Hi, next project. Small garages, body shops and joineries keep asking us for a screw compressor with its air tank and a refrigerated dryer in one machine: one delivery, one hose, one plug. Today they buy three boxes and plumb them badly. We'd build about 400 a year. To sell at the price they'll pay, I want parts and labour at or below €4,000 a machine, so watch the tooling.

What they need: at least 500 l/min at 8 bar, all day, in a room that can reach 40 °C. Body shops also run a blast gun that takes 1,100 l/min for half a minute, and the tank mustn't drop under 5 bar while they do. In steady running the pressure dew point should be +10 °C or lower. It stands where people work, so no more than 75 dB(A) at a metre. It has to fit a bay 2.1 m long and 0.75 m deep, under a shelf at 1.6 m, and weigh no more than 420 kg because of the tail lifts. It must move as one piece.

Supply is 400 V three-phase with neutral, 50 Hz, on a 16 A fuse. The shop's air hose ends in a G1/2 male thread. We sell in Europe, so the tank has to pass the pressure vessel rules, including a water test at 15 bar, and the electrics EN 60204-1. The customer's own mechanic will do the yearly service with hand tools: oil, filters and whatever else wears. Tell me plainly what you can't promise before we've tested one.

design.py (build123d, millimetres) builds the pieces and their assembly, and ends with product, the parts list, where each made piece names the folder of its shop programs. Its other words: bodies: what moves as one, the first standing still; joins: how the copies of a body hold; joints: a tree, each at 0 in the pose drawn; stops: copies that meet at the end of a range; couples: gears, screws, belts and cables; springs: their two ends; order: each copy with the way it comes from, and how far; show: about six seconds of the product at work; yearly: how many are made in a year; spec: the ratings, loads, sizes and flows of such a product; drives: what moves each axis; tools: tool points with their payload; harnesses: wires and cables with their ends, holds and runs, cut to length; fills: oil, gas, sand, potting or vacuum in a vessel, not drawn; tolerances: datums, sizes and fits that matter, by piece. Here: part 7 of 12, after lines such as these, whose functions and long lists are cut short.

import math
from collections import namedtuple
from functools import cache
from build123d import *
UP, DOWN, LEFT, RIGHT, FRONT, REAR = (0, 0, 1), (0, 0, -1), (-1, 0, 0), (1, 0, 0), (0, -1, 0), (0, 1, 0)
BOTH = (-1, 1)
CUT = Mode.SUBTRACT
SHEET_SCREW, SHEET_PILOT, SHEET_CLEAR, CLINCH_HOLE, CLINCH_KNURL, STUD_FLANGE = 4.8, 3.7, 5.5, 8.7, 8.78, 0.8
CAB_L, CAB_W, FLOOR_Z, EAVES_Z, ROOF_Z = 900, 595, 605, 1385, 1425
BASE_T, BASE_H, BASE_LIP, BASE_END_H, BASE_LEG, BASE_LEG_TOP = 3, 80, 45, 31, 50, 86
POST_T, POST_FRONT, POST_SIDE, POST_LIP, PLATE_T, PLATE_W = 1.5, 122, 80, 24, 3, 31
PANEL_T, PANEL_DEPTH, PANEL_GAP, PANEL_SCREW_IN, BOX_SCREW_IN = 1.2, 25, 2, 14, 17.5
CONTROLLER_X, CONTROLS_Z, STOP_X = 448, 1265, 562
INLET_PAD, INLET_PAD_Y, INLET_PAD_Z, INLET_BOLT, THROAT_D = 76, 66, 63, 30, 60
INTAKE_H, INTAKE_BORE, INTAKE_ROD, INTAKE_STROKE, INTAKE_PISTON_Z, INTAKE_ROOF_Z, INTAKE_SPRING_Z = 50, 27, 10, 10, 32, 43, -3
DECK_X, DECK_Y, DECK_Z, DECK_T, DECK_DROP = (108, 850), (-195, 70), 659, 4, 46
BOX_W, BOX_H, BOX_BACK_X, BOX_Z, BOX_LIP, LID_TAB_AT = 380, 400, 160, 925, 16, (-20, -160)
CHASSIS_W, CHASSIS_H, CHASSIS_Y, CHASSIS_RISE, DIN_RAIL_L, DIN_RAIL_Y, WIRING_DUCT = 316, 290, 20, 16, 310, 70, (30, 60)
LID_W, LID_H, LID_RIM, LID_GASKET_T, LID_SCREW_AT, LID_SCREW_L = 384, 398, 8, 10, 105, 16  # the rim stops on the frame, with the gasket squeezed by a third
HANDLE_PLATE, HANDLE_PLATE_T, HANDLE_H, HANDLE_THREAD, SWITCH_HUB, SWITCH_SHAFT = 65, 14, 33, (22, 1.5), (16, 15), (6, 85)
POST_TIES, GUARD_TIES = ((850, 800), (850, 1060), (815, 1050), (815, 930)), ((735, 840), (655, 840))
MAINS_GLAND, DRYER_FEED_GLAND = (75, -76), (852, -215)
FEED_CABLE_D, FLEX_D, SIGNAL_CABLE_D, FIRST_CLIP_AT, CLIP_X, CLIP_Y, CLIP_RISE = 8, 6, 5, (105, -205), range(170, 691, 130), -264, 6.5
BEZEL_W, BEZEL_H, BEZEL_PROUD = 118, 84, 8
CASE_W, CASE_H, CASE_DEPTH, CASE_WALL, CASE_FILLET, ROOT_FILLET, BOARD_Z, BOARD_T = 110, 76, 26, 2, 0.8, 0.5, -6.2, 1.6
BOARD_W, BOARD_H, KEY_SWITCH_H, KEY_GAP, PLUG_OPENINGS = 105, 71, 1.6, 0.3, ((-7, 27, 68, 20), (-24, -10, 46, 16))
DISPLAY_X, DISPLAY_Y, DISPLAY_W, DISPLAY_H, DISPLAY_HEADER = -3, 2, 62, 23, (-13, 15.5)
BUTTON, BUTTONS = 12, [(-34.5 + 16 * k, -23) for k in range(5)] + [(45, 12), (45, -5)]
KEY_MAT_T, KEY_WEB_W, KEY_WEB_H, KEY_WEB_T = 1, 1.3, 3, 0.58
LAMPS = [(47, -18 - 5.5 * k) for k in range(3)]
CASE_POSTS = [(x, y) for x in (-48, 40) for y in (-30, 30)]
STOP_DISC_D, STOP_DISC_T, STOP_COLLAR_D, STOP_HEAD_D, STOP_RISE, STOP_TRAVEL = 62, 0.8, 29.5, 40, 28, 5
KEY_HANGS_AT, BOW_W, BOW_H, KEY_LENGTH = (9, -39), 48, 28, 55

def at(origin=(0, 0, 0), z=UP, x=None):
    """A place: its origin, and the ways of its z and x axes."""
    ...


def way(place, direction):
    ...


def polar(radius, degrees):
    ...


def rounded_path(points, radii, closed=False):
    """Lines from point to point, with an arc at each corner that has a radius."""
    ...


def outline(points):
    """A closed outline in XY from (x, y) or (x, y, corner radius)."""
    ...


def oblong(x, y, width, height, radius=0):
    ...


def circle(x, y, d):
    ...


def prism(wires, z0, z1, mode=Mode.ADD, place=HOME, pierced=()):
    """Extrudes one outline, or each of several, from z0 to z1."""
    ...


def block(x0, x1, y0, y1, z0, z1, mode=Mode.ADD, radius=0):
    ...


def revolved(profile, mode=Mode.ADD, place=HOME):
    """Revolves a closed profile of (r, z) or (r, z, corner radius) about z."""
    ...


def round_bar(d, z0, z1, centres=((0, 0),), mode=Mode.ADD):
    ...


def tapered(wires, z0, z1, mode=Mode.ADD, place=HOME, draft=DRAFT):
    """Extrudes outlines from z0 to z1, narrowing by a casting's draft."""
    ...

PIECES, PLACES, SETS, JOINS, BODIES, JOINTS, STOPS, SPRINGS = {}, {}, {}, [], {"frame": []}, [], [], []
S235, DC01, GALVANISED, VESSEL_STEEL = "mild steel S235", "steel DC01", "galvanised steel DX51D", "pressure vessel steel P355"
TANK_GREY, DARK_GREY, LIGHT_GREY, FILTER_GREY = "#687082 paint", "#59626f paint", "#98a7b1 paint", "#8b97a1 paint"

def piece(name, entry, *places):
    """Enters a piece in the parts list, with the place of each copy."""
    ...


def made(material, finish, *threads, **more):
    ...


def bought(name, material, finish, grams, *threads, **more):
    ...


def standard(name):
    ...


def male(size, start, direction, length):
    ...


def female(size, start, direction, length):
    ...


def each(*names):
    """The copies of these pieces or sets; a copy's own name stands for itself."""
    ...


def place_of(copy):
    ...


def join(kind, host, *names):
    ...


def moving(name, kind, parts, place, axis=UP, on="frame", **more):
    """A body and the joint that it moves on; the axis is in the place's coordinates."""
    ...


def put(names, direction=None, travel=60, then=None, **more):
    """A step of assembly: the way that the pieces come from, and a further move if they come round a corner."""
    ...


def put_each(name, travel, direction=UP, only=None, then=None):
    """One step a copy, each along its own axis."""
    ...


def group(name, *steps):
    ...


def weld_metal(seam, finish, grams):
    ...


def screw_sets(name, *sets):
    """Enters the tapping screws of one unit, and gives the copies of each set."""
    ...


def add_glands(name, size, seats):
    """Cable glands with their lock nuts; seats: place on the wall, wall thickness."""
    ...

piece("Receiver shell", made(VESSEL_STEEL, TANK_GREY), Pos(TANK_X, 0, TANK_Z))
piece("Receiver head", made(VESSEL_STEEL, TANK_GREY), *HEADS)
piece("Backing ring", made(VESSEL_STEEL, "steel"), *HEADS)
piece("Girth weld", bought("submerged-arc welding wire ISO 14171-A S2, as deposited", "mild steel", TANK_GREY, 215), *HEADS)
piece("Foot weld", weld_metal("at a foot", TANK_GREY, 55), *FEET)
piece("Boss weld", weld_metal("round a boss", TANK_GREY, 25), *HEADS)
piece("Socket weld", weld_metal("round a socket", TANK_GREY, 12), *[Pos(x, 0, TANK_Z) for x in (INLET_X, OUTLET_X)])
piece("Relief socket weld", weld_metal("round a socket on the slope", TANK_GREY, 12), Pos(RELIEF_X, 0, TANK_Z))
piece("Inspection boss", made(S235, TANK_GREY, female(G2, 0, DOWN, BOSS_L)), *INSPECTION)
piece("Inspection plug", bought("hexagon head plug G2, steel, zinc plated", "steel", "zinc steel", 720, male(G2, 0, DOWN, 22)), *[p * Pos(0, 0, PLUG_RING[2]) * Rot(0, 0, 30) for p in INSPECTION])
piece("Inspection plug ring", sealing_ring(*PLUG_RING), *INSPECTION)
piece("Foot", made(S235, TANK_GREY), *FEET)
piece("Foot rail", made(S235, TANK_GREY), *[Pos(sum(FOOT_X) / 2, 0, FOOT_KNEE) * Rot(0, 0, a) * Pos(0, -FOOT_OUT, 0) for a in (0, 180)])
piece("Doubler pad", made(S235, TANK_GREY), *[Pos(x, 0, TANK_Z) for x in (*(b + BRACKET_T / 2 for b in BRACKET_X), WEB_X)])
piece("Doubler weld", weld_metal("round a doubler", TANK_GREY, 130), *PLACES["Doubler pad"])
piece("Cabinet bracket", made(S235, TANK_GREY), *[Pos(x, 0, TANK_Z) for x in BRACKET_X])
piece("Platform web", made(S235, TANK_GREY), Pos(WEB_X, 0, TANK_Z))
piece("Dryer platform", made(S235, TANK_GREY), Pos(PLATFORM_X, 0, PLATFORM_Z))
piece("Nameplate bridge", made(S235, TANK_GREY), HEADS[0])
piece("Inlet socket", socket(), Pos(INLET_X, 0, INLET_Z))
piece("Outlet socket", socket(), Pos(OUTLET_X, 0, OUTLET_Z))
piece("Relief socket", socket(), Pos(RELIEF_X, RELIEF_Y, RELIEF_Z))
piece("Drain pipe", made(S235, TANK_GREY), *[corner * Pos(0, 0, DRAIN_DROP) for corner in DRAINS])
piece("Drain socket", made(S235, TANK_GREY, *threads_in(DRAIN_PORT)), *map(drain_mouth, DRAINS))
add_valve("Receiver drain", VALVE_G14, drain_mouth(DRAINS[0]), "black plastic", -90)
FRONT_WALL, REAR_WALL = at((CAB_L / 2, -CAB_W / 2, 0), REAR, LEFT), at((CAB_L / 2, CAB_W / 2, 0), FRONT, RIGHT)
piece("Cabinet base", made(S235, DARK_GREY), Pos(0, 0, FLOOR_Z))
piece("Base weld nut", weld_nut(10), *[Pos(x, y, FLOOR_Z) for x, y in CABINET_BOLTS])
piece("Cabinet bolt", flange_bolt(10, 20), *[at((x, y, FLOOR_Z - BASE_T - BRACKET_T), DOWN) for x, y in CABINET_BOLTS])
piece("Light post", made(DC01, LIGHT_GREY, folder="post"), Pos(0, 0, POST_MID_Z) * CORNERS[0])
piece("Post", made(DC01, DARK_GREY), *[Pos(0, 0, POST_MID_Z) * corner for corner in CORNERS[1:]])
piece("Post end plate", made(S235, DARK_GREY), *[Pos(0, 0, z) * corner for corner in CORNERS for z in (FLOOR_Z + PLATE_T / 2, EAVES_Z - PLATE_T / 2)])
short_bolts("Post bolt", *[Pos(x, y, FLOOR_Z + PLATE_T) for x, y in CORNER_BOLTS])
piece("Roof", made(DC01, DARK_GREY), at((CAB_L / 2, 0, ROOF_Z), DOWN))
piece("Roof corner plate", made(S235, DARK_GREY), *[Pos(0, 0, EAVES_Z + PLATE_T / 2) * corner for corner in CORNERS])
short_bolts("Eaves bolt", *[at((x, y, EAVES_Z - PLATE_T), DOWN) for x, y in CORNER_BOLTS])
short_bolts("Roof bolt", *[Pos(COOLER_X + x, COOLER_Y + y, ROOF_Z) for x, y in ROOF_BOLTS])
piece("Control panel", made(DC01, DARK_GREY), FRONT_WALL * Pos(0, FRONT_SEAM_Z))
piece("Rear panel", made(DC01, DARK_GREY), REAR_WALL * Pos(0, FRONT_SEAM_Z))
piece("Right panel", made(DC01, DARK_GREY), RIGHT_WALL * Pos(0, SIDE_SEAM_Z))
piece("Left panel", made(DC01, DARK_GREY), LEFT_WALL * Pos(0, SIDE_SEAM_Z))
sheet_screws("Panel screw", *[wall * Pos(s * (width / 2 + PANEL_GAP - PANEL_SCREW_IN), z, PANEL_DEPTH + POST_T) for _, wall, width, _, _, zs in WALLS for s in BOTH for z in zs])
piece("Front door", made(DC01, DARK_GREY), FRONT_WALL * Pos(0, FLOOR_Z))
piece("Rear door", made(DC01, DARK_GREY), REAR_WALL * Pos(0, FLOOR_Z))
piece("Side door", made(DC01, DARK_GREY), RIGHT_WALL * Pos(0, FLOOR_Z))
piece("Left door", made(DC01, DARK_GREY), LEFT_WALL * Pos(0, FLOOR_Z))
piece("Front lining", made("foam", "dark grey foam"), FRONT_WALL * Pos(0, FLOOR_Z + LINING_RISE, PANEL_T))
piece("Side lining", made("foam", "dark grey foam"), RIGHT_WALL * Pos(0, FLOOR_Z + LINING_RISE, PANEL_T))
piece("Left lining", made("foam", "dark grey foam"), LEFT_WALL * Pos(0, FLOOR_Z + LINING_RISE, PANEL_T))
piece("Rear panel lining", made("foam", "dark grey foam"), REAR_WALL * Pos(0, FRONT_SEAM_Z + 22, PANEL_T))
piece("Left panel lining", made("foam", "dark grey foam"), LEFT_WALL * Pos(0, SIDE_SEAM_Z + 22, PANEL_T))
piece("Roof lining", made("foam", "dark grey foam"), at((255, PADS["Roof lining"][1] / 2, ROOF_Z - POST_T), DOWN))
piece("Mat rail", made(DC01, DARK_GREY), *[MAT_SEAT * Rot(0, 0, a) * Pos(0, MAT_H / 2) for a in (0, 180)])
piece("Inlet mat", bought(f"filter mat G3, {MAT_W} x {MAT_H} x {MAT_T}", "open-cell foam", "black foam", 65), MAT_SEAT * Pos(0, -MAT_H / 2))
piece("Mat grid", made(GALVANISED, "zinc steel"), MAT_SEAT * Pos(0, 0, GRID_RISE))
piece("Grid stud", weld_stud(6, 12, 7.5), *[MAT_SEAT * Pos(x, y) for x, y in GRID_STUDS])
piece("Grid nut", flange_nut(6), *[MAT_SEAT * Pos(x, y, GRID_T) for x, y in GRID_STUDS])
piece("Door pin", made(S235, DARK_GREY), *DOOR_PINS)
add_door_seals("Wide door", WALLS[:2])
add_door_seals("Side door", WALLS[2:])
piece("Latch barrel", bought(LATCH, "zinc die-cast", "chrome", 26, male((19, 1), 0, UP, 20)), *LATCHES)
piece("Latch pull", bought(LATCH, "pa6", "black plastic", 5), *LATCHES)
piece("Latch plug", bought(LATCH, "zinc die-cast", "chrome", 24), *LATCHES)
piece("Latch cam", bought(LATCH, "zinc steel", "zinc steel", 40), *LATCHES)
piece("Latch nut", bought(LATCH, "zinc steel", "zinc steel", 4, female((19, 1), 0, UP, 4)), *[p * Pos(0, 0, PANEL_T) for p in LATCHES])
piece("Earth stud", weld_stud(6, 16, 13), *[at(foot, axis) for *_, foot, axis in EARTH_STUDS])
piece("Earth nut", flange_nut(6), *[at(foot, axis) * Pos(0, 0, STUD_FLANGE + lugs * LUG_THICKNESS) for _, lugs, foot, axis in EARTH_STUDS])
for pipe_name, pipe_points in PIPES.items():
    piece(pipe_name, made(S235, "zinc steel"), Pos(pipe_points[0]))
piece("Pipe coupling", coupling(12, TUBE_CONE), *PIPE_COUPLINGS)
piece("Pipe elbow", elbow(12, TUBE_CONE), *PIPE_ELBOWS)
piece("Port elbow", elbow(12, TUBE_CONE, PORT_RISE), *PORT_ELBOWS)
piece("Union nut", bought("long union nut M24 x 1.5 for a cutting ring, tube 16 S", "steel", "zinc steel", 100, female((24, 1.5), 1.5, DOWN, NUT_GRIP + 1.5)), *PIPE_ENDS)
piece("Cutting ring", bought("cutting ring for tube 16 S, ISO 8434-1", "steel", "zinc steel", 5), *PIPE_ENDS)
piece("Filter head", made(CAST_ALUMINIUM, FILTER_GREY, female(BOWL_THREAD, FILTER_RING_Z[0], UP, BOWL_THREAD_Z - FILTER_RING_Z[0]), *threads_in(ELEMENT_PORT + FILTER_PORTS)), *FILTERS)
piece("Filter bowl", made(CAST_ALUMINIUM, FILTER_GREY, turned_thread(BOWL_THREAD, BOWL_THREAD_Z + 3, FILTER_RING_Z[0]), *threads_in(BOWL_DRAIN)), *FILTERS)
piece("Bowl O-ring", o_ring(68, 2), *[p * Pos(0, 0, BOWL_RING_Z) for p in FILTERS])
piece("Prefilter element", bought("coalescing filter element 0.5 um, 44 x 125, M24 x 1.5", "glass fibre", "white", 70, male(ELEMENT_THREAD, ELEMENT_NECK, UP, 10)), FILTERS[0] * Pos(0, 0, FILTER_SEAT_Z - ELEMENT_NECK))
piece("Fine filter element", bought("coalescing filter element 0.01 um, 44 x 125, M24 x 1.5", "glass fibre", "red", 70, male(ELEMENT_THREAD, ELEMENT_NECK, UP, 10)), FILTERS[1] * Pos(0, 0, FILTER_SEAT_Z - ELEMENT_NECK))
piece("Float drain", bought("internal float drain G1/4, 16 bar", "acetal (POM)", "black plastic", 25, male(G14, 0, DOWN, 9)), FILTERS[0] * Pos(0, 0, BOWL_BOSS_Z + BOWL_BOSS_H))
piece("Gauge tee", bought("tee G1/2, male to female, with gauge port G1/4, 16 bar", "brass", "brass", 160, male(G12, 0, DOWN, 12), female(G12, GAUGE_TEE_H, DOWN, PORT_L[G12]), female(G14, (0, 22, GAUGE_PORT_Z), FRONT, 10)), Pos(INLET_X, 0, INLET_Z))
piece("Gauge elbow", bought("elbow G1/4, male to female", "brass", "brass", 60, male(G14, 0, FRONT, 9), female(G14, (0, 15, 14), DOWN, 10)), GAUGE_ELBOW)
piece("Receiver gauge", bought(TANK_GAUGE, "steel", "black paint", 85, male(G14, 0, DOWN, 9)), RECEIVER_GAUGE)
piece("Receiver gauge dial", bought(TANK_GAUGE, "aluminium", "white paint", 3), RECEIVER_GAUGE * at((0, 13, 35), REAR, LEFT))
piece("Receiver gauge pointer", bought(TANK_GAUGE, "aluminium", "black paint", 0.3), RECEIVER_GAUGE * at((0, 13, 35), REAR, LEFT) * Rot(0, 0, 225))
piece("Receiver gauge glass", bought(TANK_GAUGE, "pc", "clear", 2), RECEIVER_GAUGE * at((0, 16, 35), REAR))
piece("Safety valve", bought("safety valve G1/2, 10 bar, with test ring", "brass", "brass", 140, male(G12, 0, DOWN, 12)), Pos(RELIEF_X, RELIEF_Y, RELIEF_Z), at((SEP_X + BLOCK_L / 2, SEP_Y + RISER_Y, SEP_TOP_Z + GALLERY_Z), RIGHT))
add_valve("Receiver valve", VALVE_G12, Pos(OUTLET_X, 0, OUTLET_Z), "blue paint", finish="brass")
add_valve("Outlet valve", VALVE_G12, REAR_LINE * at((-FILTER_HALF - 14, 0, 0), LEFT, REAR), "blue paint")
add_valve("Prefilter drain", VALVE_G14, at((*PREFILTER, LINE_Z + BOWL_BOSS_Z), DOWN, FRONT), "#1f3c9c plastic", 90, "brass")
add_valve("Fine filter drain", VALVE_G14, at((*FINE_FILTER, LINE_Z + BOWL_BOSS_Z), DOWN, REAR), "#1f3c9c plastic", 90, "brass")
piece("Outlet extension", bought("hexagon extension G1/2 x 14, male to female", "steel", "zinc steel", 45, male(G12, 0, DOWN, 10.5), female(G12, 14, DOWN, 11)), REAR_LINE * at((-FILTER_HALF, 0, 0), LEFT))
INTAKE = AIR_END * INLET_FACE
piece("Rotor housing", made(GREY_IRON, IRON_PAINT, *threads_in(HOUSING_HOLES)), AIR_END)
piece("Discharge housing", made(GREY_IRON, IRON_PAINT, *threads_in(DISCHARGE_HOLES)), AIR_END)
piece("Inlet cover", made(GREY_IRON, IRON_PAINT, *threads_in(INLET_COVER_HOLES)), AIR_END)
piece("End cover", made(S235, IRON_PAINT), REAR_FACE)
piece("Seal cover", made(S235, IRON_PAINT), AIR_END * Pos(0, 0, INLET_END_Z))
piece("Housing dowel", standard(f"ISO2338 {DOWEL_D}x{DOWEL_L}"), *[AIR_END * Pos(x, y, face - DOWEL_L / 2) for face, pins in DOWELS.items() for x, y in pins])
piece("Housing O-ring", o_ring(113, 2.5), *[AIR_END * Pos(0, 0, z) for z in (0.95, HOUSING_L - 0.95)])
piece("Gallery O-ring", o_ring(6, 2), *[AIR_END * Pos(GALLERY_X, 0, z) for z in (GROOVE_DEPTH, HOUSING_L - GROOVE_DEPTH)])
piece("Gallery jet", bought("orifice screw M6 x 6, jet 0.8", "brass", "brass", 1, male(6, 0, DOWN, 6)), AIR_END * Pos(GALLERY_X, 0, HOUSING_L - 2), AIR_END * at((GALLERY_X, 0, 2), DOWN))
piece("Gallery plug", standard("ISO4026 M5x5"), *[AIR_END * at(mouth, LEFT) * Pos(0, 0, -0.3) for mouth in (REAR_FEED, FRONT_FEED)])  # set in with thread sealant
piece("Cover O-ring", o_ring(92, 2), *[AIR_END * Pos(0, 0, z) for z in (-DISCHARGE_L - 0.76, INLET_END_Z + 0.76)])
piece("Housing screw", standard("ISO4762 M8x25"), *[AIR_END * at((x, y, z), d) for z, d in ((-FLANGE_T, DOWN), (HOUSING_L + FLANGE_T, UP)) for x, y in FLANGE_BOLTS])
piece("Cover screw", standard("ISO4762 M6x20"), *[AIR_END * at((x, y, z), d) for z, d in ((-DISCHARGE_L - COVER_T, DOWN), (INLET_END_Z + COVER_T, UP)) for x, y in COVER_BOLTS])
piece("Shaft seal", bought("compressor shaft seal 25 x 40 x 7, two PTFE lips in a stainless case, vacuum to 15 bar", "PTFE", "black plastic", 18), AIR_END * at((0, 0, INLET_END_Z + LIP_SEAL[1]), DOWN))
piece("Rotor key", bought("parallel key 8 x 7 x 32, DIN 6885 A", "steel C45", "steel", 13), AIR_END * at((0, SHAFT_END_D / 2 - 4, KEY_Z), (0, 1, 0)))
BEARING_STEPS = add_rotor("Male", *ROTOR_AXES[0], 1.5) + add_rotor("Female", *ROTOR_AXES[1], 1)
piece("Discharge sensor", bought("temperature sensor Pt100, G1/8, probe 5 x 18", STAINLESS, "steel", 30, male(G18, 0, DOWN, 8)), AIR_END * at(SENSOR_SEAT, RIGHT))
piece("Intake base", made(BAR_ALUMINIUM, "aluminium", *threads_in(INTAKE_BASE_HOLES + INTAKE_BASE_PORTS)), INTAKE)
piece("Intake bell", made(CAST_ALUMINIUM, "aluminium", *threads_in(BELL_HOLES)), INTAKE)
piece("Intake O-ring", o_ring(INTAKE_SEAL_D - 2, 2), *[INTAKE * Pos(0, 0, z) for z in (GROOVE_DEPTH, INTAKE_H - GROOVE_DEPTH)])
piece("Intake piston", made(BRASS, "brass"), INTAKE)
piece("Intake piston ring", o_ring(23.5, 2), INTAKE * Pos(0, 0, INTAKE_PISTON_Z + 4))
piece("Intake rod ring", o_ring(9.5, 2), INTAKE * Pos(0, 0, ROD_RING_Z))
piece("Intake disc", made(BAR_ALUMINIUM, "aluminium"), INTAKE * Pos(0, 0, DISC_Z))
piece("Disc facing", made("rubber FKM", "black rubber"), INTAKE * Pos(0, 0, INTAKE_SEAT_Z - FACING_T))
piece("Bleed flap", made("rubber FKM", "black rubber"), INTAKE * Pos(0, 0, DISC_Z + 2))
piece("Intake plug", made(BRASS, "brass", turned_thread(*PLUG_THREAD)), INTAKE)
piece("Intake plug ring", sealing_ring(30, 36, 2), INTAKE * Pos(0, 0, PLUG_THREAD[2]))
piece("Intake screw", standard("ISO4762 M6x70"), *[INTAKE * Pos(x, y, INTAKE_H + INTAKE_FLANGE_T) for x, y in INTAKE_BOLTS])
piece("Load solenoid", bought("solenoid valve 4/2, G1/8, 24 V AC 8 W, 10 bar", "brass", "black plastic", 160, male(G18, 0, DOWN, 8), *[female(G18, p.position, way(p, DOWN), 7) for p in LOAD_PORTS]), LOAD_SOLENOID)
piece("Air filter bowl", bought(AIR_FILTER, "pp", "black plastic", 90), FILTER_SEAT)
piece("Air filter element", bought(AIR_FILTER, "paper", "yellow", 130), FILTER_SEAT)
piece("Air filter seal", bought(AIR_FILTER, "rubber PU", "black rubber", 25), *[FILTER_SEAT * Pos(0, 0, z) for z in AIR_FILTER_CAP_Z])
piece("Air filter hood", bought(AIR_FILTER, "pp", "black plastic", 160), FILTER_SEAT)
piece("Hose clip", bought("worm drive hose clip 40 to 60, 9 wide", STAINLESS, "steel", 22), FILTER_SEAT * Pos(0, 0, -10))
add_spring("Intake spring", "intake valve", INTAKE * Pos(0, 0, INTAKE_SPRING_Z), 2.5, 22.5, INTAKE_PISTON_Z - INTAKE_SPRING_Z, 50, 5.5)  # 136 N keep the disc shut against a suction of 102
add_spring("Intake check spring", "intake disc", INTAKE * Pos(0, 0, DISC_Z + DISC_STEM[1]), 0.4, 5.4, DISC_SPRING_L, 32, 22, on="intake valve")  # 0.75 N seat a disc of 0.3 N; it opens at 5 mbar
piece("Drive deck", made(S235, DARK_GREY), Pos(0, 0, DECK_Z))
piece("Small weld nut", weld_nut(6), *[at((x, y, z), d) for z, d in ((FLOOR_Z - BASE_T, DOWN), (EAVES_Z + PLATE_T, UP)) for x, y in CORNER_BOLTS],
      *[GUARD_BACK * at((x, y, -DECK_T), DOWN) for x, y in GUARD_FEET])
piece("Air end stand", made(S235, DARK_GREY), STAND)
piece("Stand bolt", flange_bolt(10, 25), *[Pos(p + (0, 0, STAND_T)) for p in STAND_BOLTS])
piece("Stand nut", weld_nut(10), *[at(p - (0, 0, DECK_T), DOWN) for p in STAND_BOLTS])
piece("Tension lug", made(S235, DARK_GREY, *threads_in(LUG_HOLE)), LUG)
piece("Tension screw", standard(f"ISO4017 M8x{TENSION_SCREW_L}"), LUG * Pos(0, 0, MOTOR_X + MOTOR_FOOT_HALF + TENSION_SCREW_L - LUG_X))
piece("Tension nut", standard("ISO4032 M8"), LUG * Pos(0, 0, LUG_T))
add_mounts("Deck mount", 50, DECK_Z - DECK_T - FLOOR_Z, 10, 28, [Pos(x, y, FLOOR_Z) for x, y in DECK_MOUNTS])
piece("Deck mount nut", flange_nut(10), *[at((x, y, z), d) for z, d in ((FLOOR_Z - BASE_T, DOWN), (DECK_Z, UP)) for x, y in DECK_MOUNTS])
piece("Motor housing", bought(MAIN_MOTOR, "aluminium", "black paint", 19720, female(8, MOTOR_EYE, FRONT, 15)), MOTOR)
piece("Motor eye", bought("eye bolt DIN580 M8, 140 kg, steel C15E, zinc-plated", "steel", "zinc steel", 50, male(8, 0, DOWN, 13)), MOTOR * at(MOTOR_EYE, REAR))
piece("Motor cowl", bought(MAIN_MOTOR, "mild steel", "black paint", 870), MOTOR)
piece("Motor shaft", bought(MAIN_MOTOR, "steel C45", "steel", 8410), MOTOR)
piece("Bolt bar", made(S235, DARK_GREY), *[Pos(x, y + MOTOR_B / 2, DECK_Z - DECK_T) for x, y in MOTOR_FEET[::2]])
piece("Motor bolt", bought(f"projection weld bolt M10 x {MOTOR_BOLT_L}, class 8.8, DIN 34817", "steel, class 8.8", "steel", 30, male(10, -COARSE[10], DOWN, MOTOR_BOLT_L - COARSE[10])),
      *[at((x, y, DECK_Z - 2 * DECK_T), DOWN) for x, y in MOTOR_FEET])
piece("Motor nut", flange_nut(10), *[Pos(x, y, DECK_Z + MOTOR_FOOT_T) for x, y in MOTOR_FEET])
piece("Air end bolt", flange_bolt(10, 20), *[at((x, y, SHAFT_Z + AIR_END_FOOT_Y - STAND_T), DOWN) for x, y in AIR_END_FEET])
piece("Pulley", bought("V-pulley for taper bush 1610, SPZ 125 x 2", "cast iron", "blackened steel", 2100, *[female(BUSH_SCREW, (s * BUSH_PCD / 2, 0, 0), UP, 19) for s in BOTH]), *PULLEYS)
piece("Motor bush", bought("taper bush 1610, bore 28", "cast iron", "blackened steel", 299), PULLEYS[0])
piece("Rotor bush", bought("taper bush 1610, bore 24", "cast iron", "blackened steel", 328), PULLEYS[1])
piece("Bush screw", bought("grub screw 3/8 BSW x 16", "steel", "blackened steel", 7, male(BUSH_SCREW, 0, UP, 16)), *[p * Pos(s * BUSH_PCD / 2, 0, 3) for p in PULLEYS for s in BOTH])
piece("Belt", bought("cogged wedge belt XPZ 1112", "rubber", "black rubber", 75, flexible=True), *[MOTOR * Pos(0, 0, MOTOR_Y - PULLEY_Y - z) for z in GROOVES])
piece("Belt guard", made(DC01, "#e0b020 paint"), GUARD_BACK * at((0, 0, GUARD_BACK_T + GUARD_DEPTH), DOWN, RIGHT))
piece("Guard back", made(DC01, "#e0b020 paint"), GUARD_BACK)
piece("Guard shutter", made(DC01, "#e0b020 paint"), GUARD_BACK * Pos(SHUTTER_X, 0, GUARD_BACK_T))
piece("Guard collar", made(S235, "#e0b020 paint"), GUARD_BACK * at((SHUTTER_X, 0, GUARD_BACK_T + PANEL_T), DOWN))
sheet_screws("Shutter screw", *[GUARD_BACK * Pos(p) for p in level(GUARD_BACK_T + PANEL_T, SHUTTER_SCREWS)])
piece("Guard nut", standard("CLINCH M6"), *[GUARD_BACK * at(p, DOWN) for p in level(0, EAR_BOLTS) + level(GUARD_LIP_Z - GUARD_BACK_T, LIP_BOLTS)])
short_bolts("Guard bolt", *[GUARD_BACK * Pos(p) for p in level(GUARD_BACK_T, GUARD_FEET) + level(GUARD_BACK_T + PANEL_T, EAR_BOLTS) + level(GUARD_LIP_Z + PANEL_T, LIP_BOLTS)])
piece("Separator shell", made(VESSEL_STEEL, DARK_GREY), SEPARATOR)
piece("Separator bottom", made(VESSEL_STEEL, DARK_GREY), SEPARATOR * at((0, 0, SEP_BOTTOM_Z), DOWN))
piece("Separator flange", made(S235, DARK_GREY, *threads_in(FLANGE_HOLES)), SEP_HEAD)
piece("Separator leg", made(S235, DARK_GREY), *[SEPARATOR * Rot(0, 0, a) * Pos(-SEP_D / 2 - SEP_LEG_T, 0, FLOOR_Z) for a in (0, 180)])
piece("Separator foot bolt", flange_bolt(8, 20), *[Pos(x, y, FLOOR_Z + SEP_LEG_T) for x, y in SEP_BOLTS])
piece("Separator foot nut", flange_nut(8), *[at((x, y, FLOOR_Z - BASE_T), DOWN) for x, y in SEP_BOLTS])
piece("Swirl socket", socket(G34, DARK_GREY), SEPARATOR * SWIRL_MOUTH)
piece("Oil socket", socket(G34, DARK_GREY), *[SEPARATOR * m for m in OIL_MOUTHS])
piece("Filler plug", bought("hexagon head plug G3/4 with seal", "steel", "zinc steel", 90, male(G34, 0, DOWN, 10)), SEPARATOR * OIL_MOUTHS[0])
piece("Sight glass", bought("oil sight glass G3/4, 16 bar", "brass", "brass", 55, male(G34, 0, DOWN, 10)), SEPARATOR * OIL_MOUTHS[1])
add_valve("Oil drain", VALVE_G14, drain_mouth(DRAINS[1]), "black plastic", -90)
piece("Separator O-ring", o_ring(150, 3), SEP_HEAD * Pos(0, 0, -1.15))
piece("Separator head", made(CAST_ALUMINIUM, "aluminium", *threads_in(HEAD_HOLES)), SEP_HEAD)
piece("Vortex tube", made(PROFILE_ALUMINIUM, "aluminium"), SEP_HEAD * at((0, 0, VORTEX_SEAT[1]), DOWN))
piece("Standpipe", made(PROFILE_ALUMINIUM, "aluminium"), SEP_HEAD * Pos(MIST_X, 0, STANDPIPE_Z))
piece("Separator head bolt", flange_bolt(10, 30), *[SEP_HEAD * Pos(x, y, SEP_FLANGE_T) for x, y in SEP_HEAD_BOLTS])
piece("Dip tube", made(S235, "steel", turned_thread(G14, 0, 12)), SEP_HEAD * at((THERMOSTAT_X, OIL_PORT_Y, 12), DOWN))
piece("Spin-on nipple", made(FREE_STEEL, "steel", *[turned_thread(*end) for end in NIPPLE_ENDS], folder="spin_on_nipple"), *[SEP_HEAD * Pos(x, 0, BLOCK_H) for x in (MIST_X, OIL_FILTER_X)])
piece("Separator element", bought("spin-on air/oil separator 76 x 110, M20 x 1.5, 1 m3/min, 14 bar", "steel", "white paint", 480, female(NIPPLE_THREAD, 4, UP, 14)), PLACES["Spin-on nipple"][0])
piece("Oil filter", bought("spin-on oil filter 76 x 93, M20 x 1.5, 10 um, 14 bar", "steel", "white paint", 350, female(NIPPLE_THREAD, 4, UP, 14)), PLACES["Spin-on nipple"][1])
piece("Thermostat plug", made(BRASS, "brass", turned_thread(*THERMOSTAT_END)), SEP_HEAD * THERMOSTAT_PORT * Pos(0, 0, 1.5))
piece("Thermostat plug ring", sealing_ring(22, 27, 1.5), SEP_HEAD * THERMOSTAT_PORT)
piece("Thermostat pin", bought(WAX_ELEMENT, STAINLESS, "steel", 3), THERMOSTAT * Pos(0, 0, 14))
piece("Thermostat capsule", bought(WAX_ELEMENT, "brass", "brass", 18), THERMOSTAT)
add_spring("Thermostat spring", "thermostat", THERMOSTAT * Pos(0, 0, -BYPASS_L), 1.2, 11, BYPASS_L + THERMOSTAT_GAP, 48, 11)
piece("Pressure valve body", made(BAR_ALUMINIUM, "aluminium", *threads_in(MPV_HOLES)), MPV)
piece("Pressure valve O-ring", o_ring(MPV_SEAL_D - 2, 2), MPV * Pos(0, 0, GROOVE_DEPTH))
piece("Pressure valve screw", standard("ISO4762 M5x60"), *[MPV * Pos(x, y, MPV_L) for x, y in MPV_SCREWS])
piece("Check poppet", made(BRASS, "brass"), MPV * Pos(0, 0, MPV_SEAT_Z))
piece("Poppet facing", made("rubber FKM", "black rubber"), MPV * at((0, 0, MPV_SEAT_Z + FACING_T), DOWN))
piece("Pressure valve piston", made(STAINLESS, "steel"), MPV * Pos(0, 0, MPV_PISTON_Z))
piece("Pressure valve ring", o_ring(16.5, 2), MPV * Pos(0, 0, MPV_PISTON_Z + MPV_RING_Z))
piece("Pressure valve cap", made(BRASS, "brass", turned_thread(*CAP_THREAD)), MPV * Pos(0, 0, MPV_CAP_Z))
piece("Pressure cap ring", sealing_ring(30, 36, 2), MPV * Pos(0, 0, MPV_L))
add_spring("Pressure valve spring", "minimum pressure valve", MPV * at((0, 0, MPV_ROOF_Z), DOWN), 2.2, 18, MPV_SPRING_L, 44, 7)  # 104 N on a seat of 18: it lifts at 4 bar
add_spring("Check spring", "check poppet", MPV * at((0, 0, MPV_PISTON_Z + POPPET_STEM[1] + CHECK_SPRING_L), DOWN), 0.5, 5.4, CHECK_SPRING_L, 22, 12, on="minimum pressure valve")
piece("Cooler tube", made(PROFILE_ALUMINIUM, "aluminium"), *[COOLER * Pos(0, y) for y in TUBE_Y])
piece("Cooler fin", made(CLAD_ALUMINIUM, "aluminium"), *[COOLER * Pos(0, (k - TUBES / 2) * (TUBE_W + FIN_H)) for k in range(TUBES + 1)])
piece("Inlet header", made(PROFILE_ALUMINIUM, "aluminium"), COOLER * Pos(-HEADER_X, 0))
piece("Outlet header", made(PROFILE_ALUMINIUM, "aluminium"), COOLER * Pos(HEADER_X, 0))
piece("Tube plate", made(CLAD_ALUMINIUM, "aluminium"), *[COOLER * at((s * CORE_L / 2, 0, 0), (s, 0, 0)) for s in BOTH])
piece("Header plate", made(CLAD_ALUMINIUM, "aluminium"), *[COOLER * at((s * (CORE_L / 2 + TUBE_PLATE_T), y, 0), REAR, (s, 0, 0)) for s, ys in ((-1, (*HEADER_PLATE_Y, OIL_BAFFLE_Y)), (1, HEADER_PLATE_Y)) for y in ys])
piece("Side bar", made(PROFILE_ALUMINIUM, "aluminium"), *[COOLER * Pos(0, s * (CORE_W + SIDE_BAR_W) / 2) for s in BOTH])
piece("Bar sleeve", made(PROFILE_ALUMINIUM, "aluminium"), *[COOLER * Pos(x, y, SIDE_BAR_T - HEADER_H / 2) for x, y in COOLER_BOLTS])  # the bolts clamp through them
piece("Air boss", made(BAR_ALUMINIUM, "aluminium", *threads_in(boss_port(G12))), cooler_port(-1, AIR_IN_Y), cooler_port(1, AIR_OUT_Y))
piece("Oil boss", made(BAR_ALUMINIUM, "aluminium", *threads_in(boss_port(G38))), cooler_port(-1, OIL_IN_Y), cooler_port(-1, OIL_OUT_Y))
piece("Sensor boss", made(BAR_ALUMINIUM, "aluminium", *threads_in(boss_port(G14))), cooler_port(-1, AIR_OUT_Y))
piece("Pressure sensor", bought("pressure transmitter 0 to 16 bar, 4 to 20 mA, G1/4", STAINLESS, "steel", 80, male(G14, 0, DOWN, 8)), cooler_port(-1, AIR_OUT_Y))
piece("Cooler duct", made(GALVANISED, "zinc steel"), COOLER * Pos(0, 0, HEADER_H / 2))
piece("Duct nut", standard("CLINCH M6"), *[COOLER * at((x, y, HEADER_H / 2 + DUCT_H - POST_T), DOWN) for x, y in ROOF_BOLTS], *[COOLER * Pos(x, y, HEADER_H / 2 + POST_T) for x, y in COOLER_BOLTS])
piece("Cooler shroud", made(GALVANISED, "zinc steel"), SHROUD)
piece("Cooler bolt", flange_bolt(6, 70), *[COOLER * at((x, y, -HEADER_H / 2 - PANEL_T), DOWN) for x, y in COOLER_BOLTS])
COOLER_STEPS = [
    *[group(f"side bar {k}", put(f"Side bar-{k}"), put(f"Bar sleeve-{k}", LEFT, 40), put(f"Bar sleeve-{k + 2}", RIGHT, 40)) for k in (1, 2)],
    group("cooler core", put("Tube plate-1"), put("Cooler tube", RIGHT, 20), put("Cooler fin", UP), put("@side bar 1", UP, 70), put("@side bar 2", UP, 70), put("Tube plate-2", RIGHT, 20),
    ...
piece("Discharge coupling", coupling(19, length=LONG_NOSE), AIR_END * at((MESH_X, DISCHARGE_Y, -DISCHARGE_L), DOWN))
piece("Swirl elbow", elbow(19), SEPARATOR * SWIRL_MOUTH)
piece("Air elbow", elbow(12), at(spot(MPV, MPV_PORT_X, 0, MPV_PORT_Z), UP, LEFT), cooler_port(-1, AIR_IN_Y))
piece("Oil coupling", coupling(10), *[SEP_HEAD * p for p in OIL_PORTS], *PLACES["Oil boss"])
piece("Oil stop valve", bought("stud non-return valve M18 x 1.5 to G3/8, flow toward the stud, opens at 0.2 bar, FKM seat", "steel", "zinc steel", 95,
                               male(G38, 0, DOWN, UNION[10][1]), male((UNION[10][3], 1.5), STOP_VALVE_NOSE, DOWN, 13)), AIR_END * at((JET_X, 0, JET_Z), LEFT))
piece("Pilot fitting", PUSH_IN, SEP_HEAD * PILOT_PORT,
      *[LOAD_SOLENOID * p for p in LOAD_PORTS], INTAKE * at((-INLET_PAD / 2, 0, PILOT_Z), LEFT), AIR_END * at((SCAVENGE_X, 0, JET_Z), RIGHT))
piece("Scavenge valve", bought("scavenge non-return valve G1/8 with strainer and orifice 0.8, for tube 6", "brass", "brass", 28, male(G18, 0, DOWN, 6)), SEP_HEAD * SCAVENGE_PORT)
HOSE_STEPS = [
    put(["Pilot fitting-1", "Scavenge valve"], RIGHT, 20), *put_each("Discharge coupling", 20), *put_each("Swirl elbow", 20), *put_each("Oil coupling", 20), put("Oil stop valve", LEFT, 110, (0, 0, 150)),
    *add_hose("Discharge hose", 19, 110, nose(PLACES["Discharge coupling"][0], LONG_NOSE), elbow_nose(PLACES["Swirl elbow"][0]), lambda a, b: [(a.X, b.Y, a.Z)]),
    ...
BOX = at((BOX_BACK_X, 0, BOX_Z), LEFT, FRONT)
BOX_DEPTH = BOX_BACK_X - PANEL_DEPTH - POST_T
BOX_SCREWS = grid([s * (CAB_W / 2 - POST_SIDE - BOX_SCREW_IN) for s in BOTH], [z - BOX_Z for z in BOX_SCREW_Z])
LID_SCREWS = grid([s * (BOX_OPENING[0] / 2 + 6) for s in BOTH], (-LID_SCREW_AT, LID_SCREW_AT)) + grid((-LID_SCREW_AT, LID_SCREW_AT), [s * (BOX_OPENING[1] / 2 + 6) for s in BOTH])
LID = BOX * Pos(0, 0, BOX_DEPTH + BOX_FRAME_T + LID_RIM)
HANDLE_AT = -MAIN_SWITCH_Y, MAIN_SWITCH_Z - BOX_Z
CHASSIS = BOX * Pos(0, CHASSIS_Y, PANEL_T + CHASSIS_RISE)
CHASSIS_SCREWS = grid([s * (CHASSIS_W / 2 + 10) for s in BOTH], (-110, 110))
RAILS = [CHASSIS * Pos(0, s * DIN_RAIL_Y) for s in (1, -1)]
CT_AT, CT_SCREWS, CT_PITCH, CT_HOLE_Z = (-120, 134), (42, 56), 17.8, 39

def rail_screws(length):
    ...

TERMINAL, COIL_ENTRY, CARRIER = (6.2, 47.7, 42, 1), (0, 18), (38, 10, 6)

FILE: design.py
DEVICES = {  # what is bought, grams, colour, (width, height, depth, poles)
    "Motor breaker": ("circuit breaker 3-pole D13 400 V", 330, "white", (53.4, 85, 73.5, 3)),
    "Branch breaker": ("circuit breaker 1-pole C6 230 V", 110, "white", (17.8, 85, 73.5, 1)),
    "Fuse holder": ("rail fuse holder 10 x 38 with fuse 2 A", 60, "white", (17.5, 80, 64, 1)),
    "Control transformer": ("rail transformer 230 V to 24 V, 40 VA", 850, "grey", (70, 90, 65, 4)),
    "Dryer contactor": ("installation contactor 2-pole 20 A, 9 A for motors, coil 24 V AC", 120, "white", (17.8, 85, 65, 2)),
    "Contactor": ("contactor 3-pole 9 A with a breaking auxiliary contact, coil 24 V AC", 295, "grey", (45, 74, 80, 4)),
    "Overload relay": ("thermal overload relay 0.4 to 0.63 A, rail mounted", 150, "grey", (45, 66, 70, 4)),
    "Main switch": ("mains inlet switch-disconnector, 4 poles, 25 A 690 V, with terminal covers, shaft and padlockable door-interlock handle IP65, for top-hat rail", 150, "grey", (48, 68, 56, 4)),
    "Phase monitor": ("phase sequence and phase loss relay, 3 x 400 V, contact 5 A, for top-hat rail", 75, "white", (17.5, 81, 67, 3)),
    "Terminal": ("screw terminal for top-hat rail, 4 mm2, 32 A, 6.2 wide", 9, "grey", TERMINAL),
    "Earth terminal": ("rail earth terminal 4 mm2", 14, "#7ab82a", TERMINAL),
}
DEVICE_KINDS = dict(zip(("Q1", "Q", "F", "T", "K5", "K", "B", "S", "U", "X", "PE"), DEVICES))
TAGS, DUCT_ENTRIES = {}, []  # the copy behind each mark of the circuit diagram; where wires start toward the duct


def fill_rail(rail, start, *tags):
    """Clips devices side by side on a rail; the letters of a mark tell its kind."""
    for tag in tags:
        name = next(kind for letters, kind in DEVICE_KINDS.items() if tag.startswith(letters))
        unit, grams, colour, (width, *_) = DEVICES[name]
        piece(name, bought(unit, "pa66", f"{colour} plastic", grams), *PLACES.get(name, []), place_of(rail) * Pos(start + width / 2, 0, 2.1))
        TAGS[tag] = each(name)[-1]
        join("snap", rail, TAGS[tag])
        start += width + 0.3
    return [put(TAGS[tag], way(place_of(rail), UP), 90) for tag in tags]


# Mains, motor; controls, fan, dryer; current transformer
BOX_GLANDS = {size: [at((x, s * BOX_H / 2, 45), (0, s, 0)) for x, s in seats] for size, seats in ((20, ((-MAINS_GLAND[1], -1), (-100, -1))), (16, ((88, 1), (120, 1), (125, -1))), (12, ((-40, 1),)))}
TIE_MOUNT = bought("self-adhesive cable tie mount 19 x 19", "pa66", "black plastic", 1)
piece("Electric box", made(DC01, LIGHT_GREY), BOX)
BOX_FIXINGS, PLATE_FIXINGS, RAIL_FIXINGS = screw_sets(
    "Box screw", [BOX * Pos(x, y, BOX_DEPTH + POST_T) for x, y in BOX_SCREWS],
    [CHASSIS * Pos(x, y, POST_T - CHASSIS_RISE) for x, y in CHASSIS_SCREWS],
    [*[place * Pos(x, y, t) for place, t in (*[(r, 1) for r in RAILS], (CHASSIS, 1.5)) for x, y in rail_screws(DIN_RAIL_L)], *[CHASSIS * Pos(CT_AT[0] + x, CT_AT[1], 3) for x in CT_SCREWS]])
piece("Box weld", weld_metal("in a corner seam", LIGHT_GREY, 3),
      *[BOX * Pos(a * BOX_W / 2, b * BOX_H / 2) * Rot(0, 0, 90 * k) for k, (a, b) in enumerate(((1, 1), (-1, 1), (-1, -1), (1, -1)))])
piece("Box frame", made(DC01, LIGHT_GREY), BOX * Pos(0, 0, BOX_DEPTH))
piece("Box lid", made(DC01, LIGHT_GREY), LID)
piece("Lid gasket", bought("self-adhesive sealing strip of closed-cell CR sponge, laid as a frame with glued corners", "CR foam", "black rubber", 25), LID * Pos(0, 0, -PANEL_T - LID_GASKET_T))
piece("Box lid screw", standard(f"TAPPING {SHEET_SCREW}x{LID_SCREW_L}"), *[LID * Pos(x, y) for x, y in LID_SCREWS])
piece("Mounting plate", made(GALVANISED, "zinc steel"), CHASSIS)
piece("Device rail", bought("top-hat rail 35 x 7.5, 310 long", "zinc steel", "zinc steel", 105), *RAILS)
piece("Wiring duct", bought("slotted wiring duct 30 x 60, 310 long", "pvc", "grey plastic", 75), CHASSIS)
piece("Duct cover", bought("cover for a wiring duct of 30, 310 long", "pvc", "grey plastic", 22), CHASSIS * Pos(0, 0, WIRING_DUCT[1]))
piece("Current transformer", bought("three-phase current transformer 40 A to 20 mA", "pa66", "black plastic", 110), CHASSIS * Pos(*CT_AT))
add_glands("Power gland", 20, [*[(BOX * seat, PANEL_T) for seat in BOX_GLANDS[20]], (at((*MAINS_GLAND, FLOOR_Z - BASE_T), DOWN), BASE_T)])
add_glands("Small gland", 16, [*[(BOX * seat, PANEL_T) for seat in BOX_GLANDS[16]], (Pos(*DRYER_FEED_GLAND, FLOOR_Z), BASE_T)])
add_glands("Signal gland", 12, [(BOX * seat, PANEL_T) for seat in BOX_GLANDS[12]])
piece("Post tie mount", TIE_MOUNT, *[FRONT_WALL * Pos(CAB_L / 2 - x, z, POST_T) * Rot(0, 0, 90) for x, z in POST_TIES])
piece("Drive tie mount", TIE_MOUNT, *[at((x, DECK_Y[0], z), REAR) for x, z in GUARD_TIES], INTAKE * at((INLET_PAD / 2, 0, INTAKE_H / 2), RIGHT))
piece("Cable clip", bought("self-adhesive cable clip, cable 8", "pa66", "black plastic", 2),
      Pos(*FIRST_CLIP_AT, FLOOR_Z + CLIP_RISE) * Rot(0, 0, -90), *[Pos(x, CLIP_Y, FLOOR_Z + CLIP_RISE) for x in CLIP_X])
join("glue", "Cabinet base", "Cable clip")
join("glue", "Post-1", "Post tie mount")
join("glue", "Guard back", "Drive tie mount-1", "Drive tie mount-2")
join("glue", "Intake base", "Drive tie mount-3")
join("snap", "Wiring duct", "Duct cover")
join("weld", "Electric box", "Box weld", "Box frame")
join("glue", "Box lid", "Lid gasket")

RAIL_STEPS = [
    *fill_rail("Device rail-1", CT_AT[0] - 1.5 * CT_PITCH, "Q1", "F1", "T1", "F2", "Q2", "B1", "X1", "X2", "X3", "X4", "X5", "X8", "X6", "X7", "PE1", "Q3"),
    *fill_rail("Device rail-2", -146, "PE2", "K1", "K2", "K3", "K4", "PE10"),
    *fill_rail("Device rail-2", HANDLE_AT[0] - DEVICES["Main switch"][3][0] / 2, "S0", "PE3", "PE4", "K5", "PE5", "U1"),
]
piece("Contact carrier", bought(DEVICES["Contactor"][0], "pa66", "#3aa860 plastic", 5), *[p * Pos(0, 0, DEVICES["Contactor"][3][2]) for p in PLACES["Contactor"]])
MAIN_SWITCH, HANDLE_SEAT = DEVICES["Main switch"][0], LID * Pos(*HANDLE_AT)
piece("Main switch shaft", bought(MAIN_SWITCH, "zinc steel", "zinc steel", 26), place_of(TAGS["S0"]) * Pos(0, 0, DEVICES["Main switch"][3][2] + 4 - SWITCH_HUB[1]))
piece("Main switch plate", bought(MAIN_SWITCH, "pa66", "yellow plastic", 35, male(HANDLE_THREAD, -PANEL_T, DOWN, 8)), HANDLE_SEAT)
piece("Main switch nut", bought(MAIN_SWITCH, "pa66", "black plastic", 2, female(HANDLE_THREAD, 0, UP, 5)), HANDLE_SEAT * at((0, 0, -PANEL_T), DOWN))
piece("Main switch handle", bought(MAIN_SWITCH, "pa66", "red plastic", 28), HANDLE_SEAT)
moving("main switch", "hinge", ["Main switch shaft", "Main switch handle"], HANDLE_SEAT, DOWN, range=[0, 90], holds_by=each("Main switch", "Main switch shaft"))
BOX_STEPS = [
    group("switchgear", put("Mounting plate"), put(["Device rail", "Wiring duct", "Current transformer"], LEFT), put(RAIL_FIXINGS, LEFT, 80), *RAIL_STEPS, put(["Contact carrier", "Main switch shaft"], LEFT, 20)),
    group("electric box", put("Electric box"), put("Box weld", in_place="poured"), put("Box frame", LEFT, 20),
          put("Earth stud-1", LEFT, 140), put("Earth stud-2", DOWN), put("@switchgear", LEFT, 140),
          put([*PLATE_FIXINGS, "Earth nut-1", "Duct cover"], LEFT, 140), put("Earth nut-2", DOWN),
          *[step for name, only in (("Power gland", (1, 2)), ("Small gland", (1, 2, 3)), ("Signal gland", (1,)))
            for step in (*put_each(name, 20, only=only), *put_each(f"{name} nut", 20, only=only, then=(-110, 0, 0)))]),
    group("box lid", put("Box lid"), put(["Earth tab-5", "Lid gasket"], RIGHT, 20), put(["Main switch plate", "Main switch handle"], LEFT, 30), put("Main switch nut", RIGHT, 20)),
]

# ---------------------------------------------------------------- Controller, stop button and keys

CONTROLLER, STOP = [at((x, -CAB_W / 2, CONTROLS_Z), FRONT, RIGHT) for x in (CONTROLLER_X, STOP_X)]
STOP_SEAT = STOP * Pos(0, 0, STOP_DISC_T)


def make_controller_case():
    """The panel's face is z = 0; its ribs centre it in the cut-out."""
    inside, rib = BEZEL_PROUD - CASE_WALL, 0.75 * CASE_WALL
    with BuildPart() as case:
        tapered(oblong(0, 0, BEZEL_W, BEZEL_H, 3), 0, BEZEL_PROUD, draft=1)
        fillet(case.edges().group_by(Axis.Z)[-1], 1.5)
        tapered(oblong(0, 0, BEZEL_W - 2 * CASE_WALL, BEZEL_H - 2 * CASE_WALL, 1.2), 0, inside, CUT, draft=1)
        fillet(case.edges().filter_by_position(Axis.Z, inside - 0.01, inside + 0.01), CASE_FILLET)
        prism(oblong(DISPLAY_X, DISPLAY_Y, DISPLAY_W + 7, DISPLAY_H + 7, 6.5), inside - 0.4, inside)
        prism([oblong(DISPLAY_X, DISPLAY_Y, DISPLAY_W, DISPLAY_H, 3), *[oblong(x, y, BUTTON + 0.6, BUTTON + 0.6, 2.3) for x, y in BUTTONS], *[circle(x, y, 2.94) for x, y in LAMPS]], 0, BEZEL_PROUD, CUT)
        prism(oblong(DISPLAY_X, DISPLAY_Y, DISPLAY_W + 4.2, DISPLAY_H + 4.2, 5.1), BEZEL_PROUD - 1, BEZEL_PROUD, CUT)
        for turn, half in enumerate((CASE_W / 2, CASE_H / 2) * 2):
            for y in (-24, 24):
                tapered(oblong(half, y, 6, rib), inside, 0, place=Rot(0, 0, 90 * turn), draft=0.6)
                tapered(oblong(half - 1.4, y, 2.8, rib - 0.15), 0, -2.5, place=Rot(0, 0, 90 * turn), draft=0.6)
        for x, y in CASE_POSTS:
            revolved([(0, inside + 0.5), (3.8, inside + 0.5), (3.8, inside), (2.8, inside, ROOT_FILLET), (2.65, BOARD_Z), (1.2, BOARD_Z), (1.08, inside - 0.3), (0, inside - 0.3)], place=Pos(x, y))
    return case.part


def make_controller_back():
    """Its screws clamp the board between posts and wells, and the panel between both rims."""
    floor, seat = -CASE_DEPTH - CASE_WALL, BOARD_Z - BOARD_T
    with BuildPart() as back:
        tapered(oblong(0, 0, BEZEL_W, BEZEL_H, 4), -PANEL_T, floor)
        fillet(back.edges().group_by(Axis.Z)[0], 2.5)
        tapered(oblong(0, 0, BEZEL_W - 2 * CASE_WALL, BEZEL_H - 2 * CASE_WALL, 2), -PANEL_T, -CASE_DEPTH, CUT)
        fillet(back.edges().filter_by_position(Axis.Z, -CASE_DEPTH - 0.01, 0.01 - CASE_DEPTH), CASE_FILLET)
        prism([oblong(*opening, 2) for opening in PLUG_OPENINGS], floor, -CASE_DEPTH, CUT)
        for x, y in CASE_POSTS:
            revolved([(0, floor + 1), (6.2, floor + 1), (6.2, -CASE_DEPTH), (5.1, -CASE_DEPTH, CASE_FILLET), (4.7, seat), (0, seat)], place=Pos(x, y))
            revolved([(0, floor), (3.8, floor), (3.4, seat - CASE_WALL, ROOT_FILLET), (1.6, seat - CASE_WALL), (1.6, seat), (0, seat)], CUT, Pos(x, y))
    return back.part


def make_controller_board():
    with BuildPart() as board:
        prism(oblong(0, 0, BOARD_W, BOARD_H), 0, BOARD_T, pierced=[circle(x, y, 3.2) for x, y in CASE_POSTS])
    return board.part


def make_display():
    """It stands on its header and two spacers."""
    with BuildPart() as display:
        prism([oblong(*DISPLAY_HEADER, 40.6, 2.5), *[circle(s * 37.5, -15.5, 4.5) for s in BOTH]], 0, 2.5)
        prism(oblong(0, 0, 80, 36), 2.5, 4.1)
        prism(oblong(0, 0, 71.3, 24.3), 4.1, 11.7)
    return display.part


def make_display_window():
    with BuildPart() as window:
        prism(oblong(0, 0, DISPLAY_W + 4, DISPLAY_H + 4, 5), 0, 1)
    return window.part


def make_light_pipe():
    """Its tip is z = 0; the collar lies behind the case's face."""
    with BuildPart() as pipe:
        revolved([(0, 0), (1.5, 0, 0.4), (1.5, -CASE_WALL), (2.1, -CASE_WALL), (2.1, -CASE_WALL - 1), (1.5, -CASE_WALL - 1), (1.5, -13), (0, -13)])
    return pipe.part


KEY_WEB_SLOPE = math.degrees(math.atan2(KEY_WEB_W, KEY_WEB_H))


def key_outlines(size):
    return [oblong(x, y, size, size, 2 + (size - BUTTON) / 2) for x, y in BUTTONS]


def make_keypad():
    """Each key hangs over its switch on a sloping web, 0.5 thick, and sinks into the wider opening of the mat."""
    foot, underside = BUTTON + 2 * KEY_WEB_W, KEY_MAT_T + KEY_WEB_H
    with BuildPart() as keypad:
        prism(outline([(-42.5, -31, 2), (35, -31, 2), (43, -22, 2), (43, -14, 2), (52.4, -14, 2), (52.4, 20, 2), (37.4, 20, 2), (37.4, -15.65), (-42.5, -15.65, 2)]), 0, KEY_MAT_T)
        tapered(key_outlines(foot), KEY_MAT_T, underside, draft=KEY_WEB_SLOPE)
        prism(key_outlines(BUTTON), underside, BEZEL_PROUD + 1 - BOARD_Z)
        prism(key_outlines(foot - 2 * KEY_WEB_T), 0, KEY_MAT_T, CUT)
        tapered(key_outlines(foot - 2 * KEY_WEB_T), KEY_MAT_T, underside, CUT, draft=KEY_WEB_SLOPE)
        round_bar(4, KEY_SWITCH_H + KEY_GAP, underside, BUTTONS)
    return keypad.part


def make_stop_body():
    with BuildPart() as body:
        revolved([(0, -13), (11, -13), (11, 0), (STOP_COLLAR_D / 2, 0), (STOP_COLLAR_D / 2, 10, 1.2), (9.1, 10), (9.1, 0), (0, 0)])
    return body.part


def make_stop_head():
    r = STOP_HEAD_D / 2
    with BuildPart() as head:
        revolved([(0, STOP_TRAVEL), (9, STOP_TRAVEL), (9, 17), (r, 17, 1.5), (r, STOP_RISE, 6), (0, STOP_RISE)])
        arrow = outline([polar(7, 0), polar(7, 30), polar(7, 60), polar(5.5, 60), polar(7.8, 88), polar(10, 60), polar(8.5, 60), polar(8.5, 30), polar(8.5, 0)])
        prism([Rot(0, 0, 120 * k) * arrow for k in range(3)], STOP_RISE - 0.7, STOP_RISE, CUT)
    return head.part


def make_stop_contacts():
    with BuildPart() as contacts:
        prism(oblong(0, 0, STOP_COLLAR_D, STOP_COLLAR_D, 2), -19, -13)
        prism(oblong(0, 0, 9.7, 38), -47, -19)
        prism([oblong(0, s * 19, 4.5, 12) for s in BOTH], -41, -36.5, CUT)
    return contacts.part


def make_door_key():
    """It hangs from its origin."""
    middle = 5 - BOW_H / 2
    with BuildPart() as key:
        prism(oblong(0, middle, BOW_W, BOW_H, BOW_H / 2), -1.5, 1.5, pierced=[oblong(0, middle, BOW_W - 10, BOW_H - 10, BOW_H / 2 - 5)])
        revolved([(0, BOW_H - 9), (2.5, BOW_H - 9), (2.5, 34), (4.5, 38), (4.5, KEY_LENGTH), (3.1, KEY_LENGTH), (3.1, KEY_LENGTH - 9), (0, KEY_LENGTH - 9)], place=at(z=FRONT))
        block(-1, 1, -KEY_LENGTH, 3 - KEY_LENGTH, 4, 5.5)
    return key.part


def make_key_tie():
    r, (x, y) = STOP_COLLAR_D / 2 + 0.5, KEY_HANGS_AT
    points = [(0, r, 6), (r, r, 6), (r, -8, 6), (x, y + 12, 13), (x, y - 0.5, 13), (x, y - 0.5, 1.6), (x, y + 7, 1.6), (-r, -14, 6), (-r, r, 6), (-0.1, r, 6)]
    with BuildPart() as tie:
        add(Solid.sweep(Face(Wire.make_circle(0.5, Plane(points[0], z_dir=RIGHT))), Wire(rounded_path(points, [0, r, 5, 5, 1.2, 1.2, 1.5, 12, r - 0.1, 0]))))
    return tie.part


STOP_BUTTON = "low emergency stop for a 22.3 hole, mushroom 40, turn to release, 1 NC"
piece("Controller case", made("ABS V0", "#1b1d2b plastic"), CONTROLLER)
piece("Controller back", made("ABS V0", "#1b1d2b plastic"), CONTROLLER)
piece("Controller board", made("FR4", "green"), CONTROLLER * Pos(0, 0, BOARD_Z - BOARD_T))
piece("Display", bought("LCD 16 x 2 characters, 80 x 36, 5 V, with pin header and spacers", "glass", "#27592c plastic", 32), CONTROLLER * Pos(DISPLAY_X, DISPLAY_Y, BOARD_Z))
piece("Display window", made("acrylic", "clear"), CONTROLLER * Pos(DISPLAY_X, DISPLAY_Y, BEZEL_PROUD - 1))
piece("Keypad", made("silicone", "#e8403a plastic"), CONTROLLER * Pos(0, 0, BOARD_Z))
piece("Light pipe", bought("press-in light pipe 3 x 13 with collar", "pc", "#7fcf9a plastic", 0.1), *[CONTROLLER * Pos(x, y, BEZEL_PROUD) for x, y in LAMPS])
piece("Controller screw", standard("TAPPING 2.9x13"), *[CONTROLLER * at((x, y, BOARD_Z - BOARD_T - CASE_WALL), DOWN) for x, y in CASE_POSTS])
piece("Stop disc", bought("yellow legend disc 62 for a 22 mm stop button", "pvc", "#e3d629 plastic", 3), STOP)
piece("Stop body", bought(STOP_BUTTON, "pa6", "black plastic", 14, male((22, 1.5), -0.5, DOWN, 12.5)), STOP_SEAT)
piece("Stop head", bought(STOP_BUTTON, "pa6", "#dc2338 plastic", 14), STOP_SEAT)
piece("Stop nut", bought(STOP_BUTTON, "pa6", "grey plastic", 4, female((22, 1.5), 0, UP, 6)), STOP * Pos(0, 0, -PANEL_T - 6))
piece("Stop contacts", bought(STOP_BUTTON, "pa6", "grey plastic", 17), STOP_SEAT)
piece("Door key", bought("tubular key with oval bow", "zinc die-cast", "chrome", 18), *[STOP * Pos(*KEY_HANGS_AT, z) * Rot(0, 0, a) for z, a in ((5, -28), (9.5, -13))])
piece("Key tie", bought("plastic-coated tie wire 1 mm", "mild steel", "black plastic", 1, flexible=True), STOP)
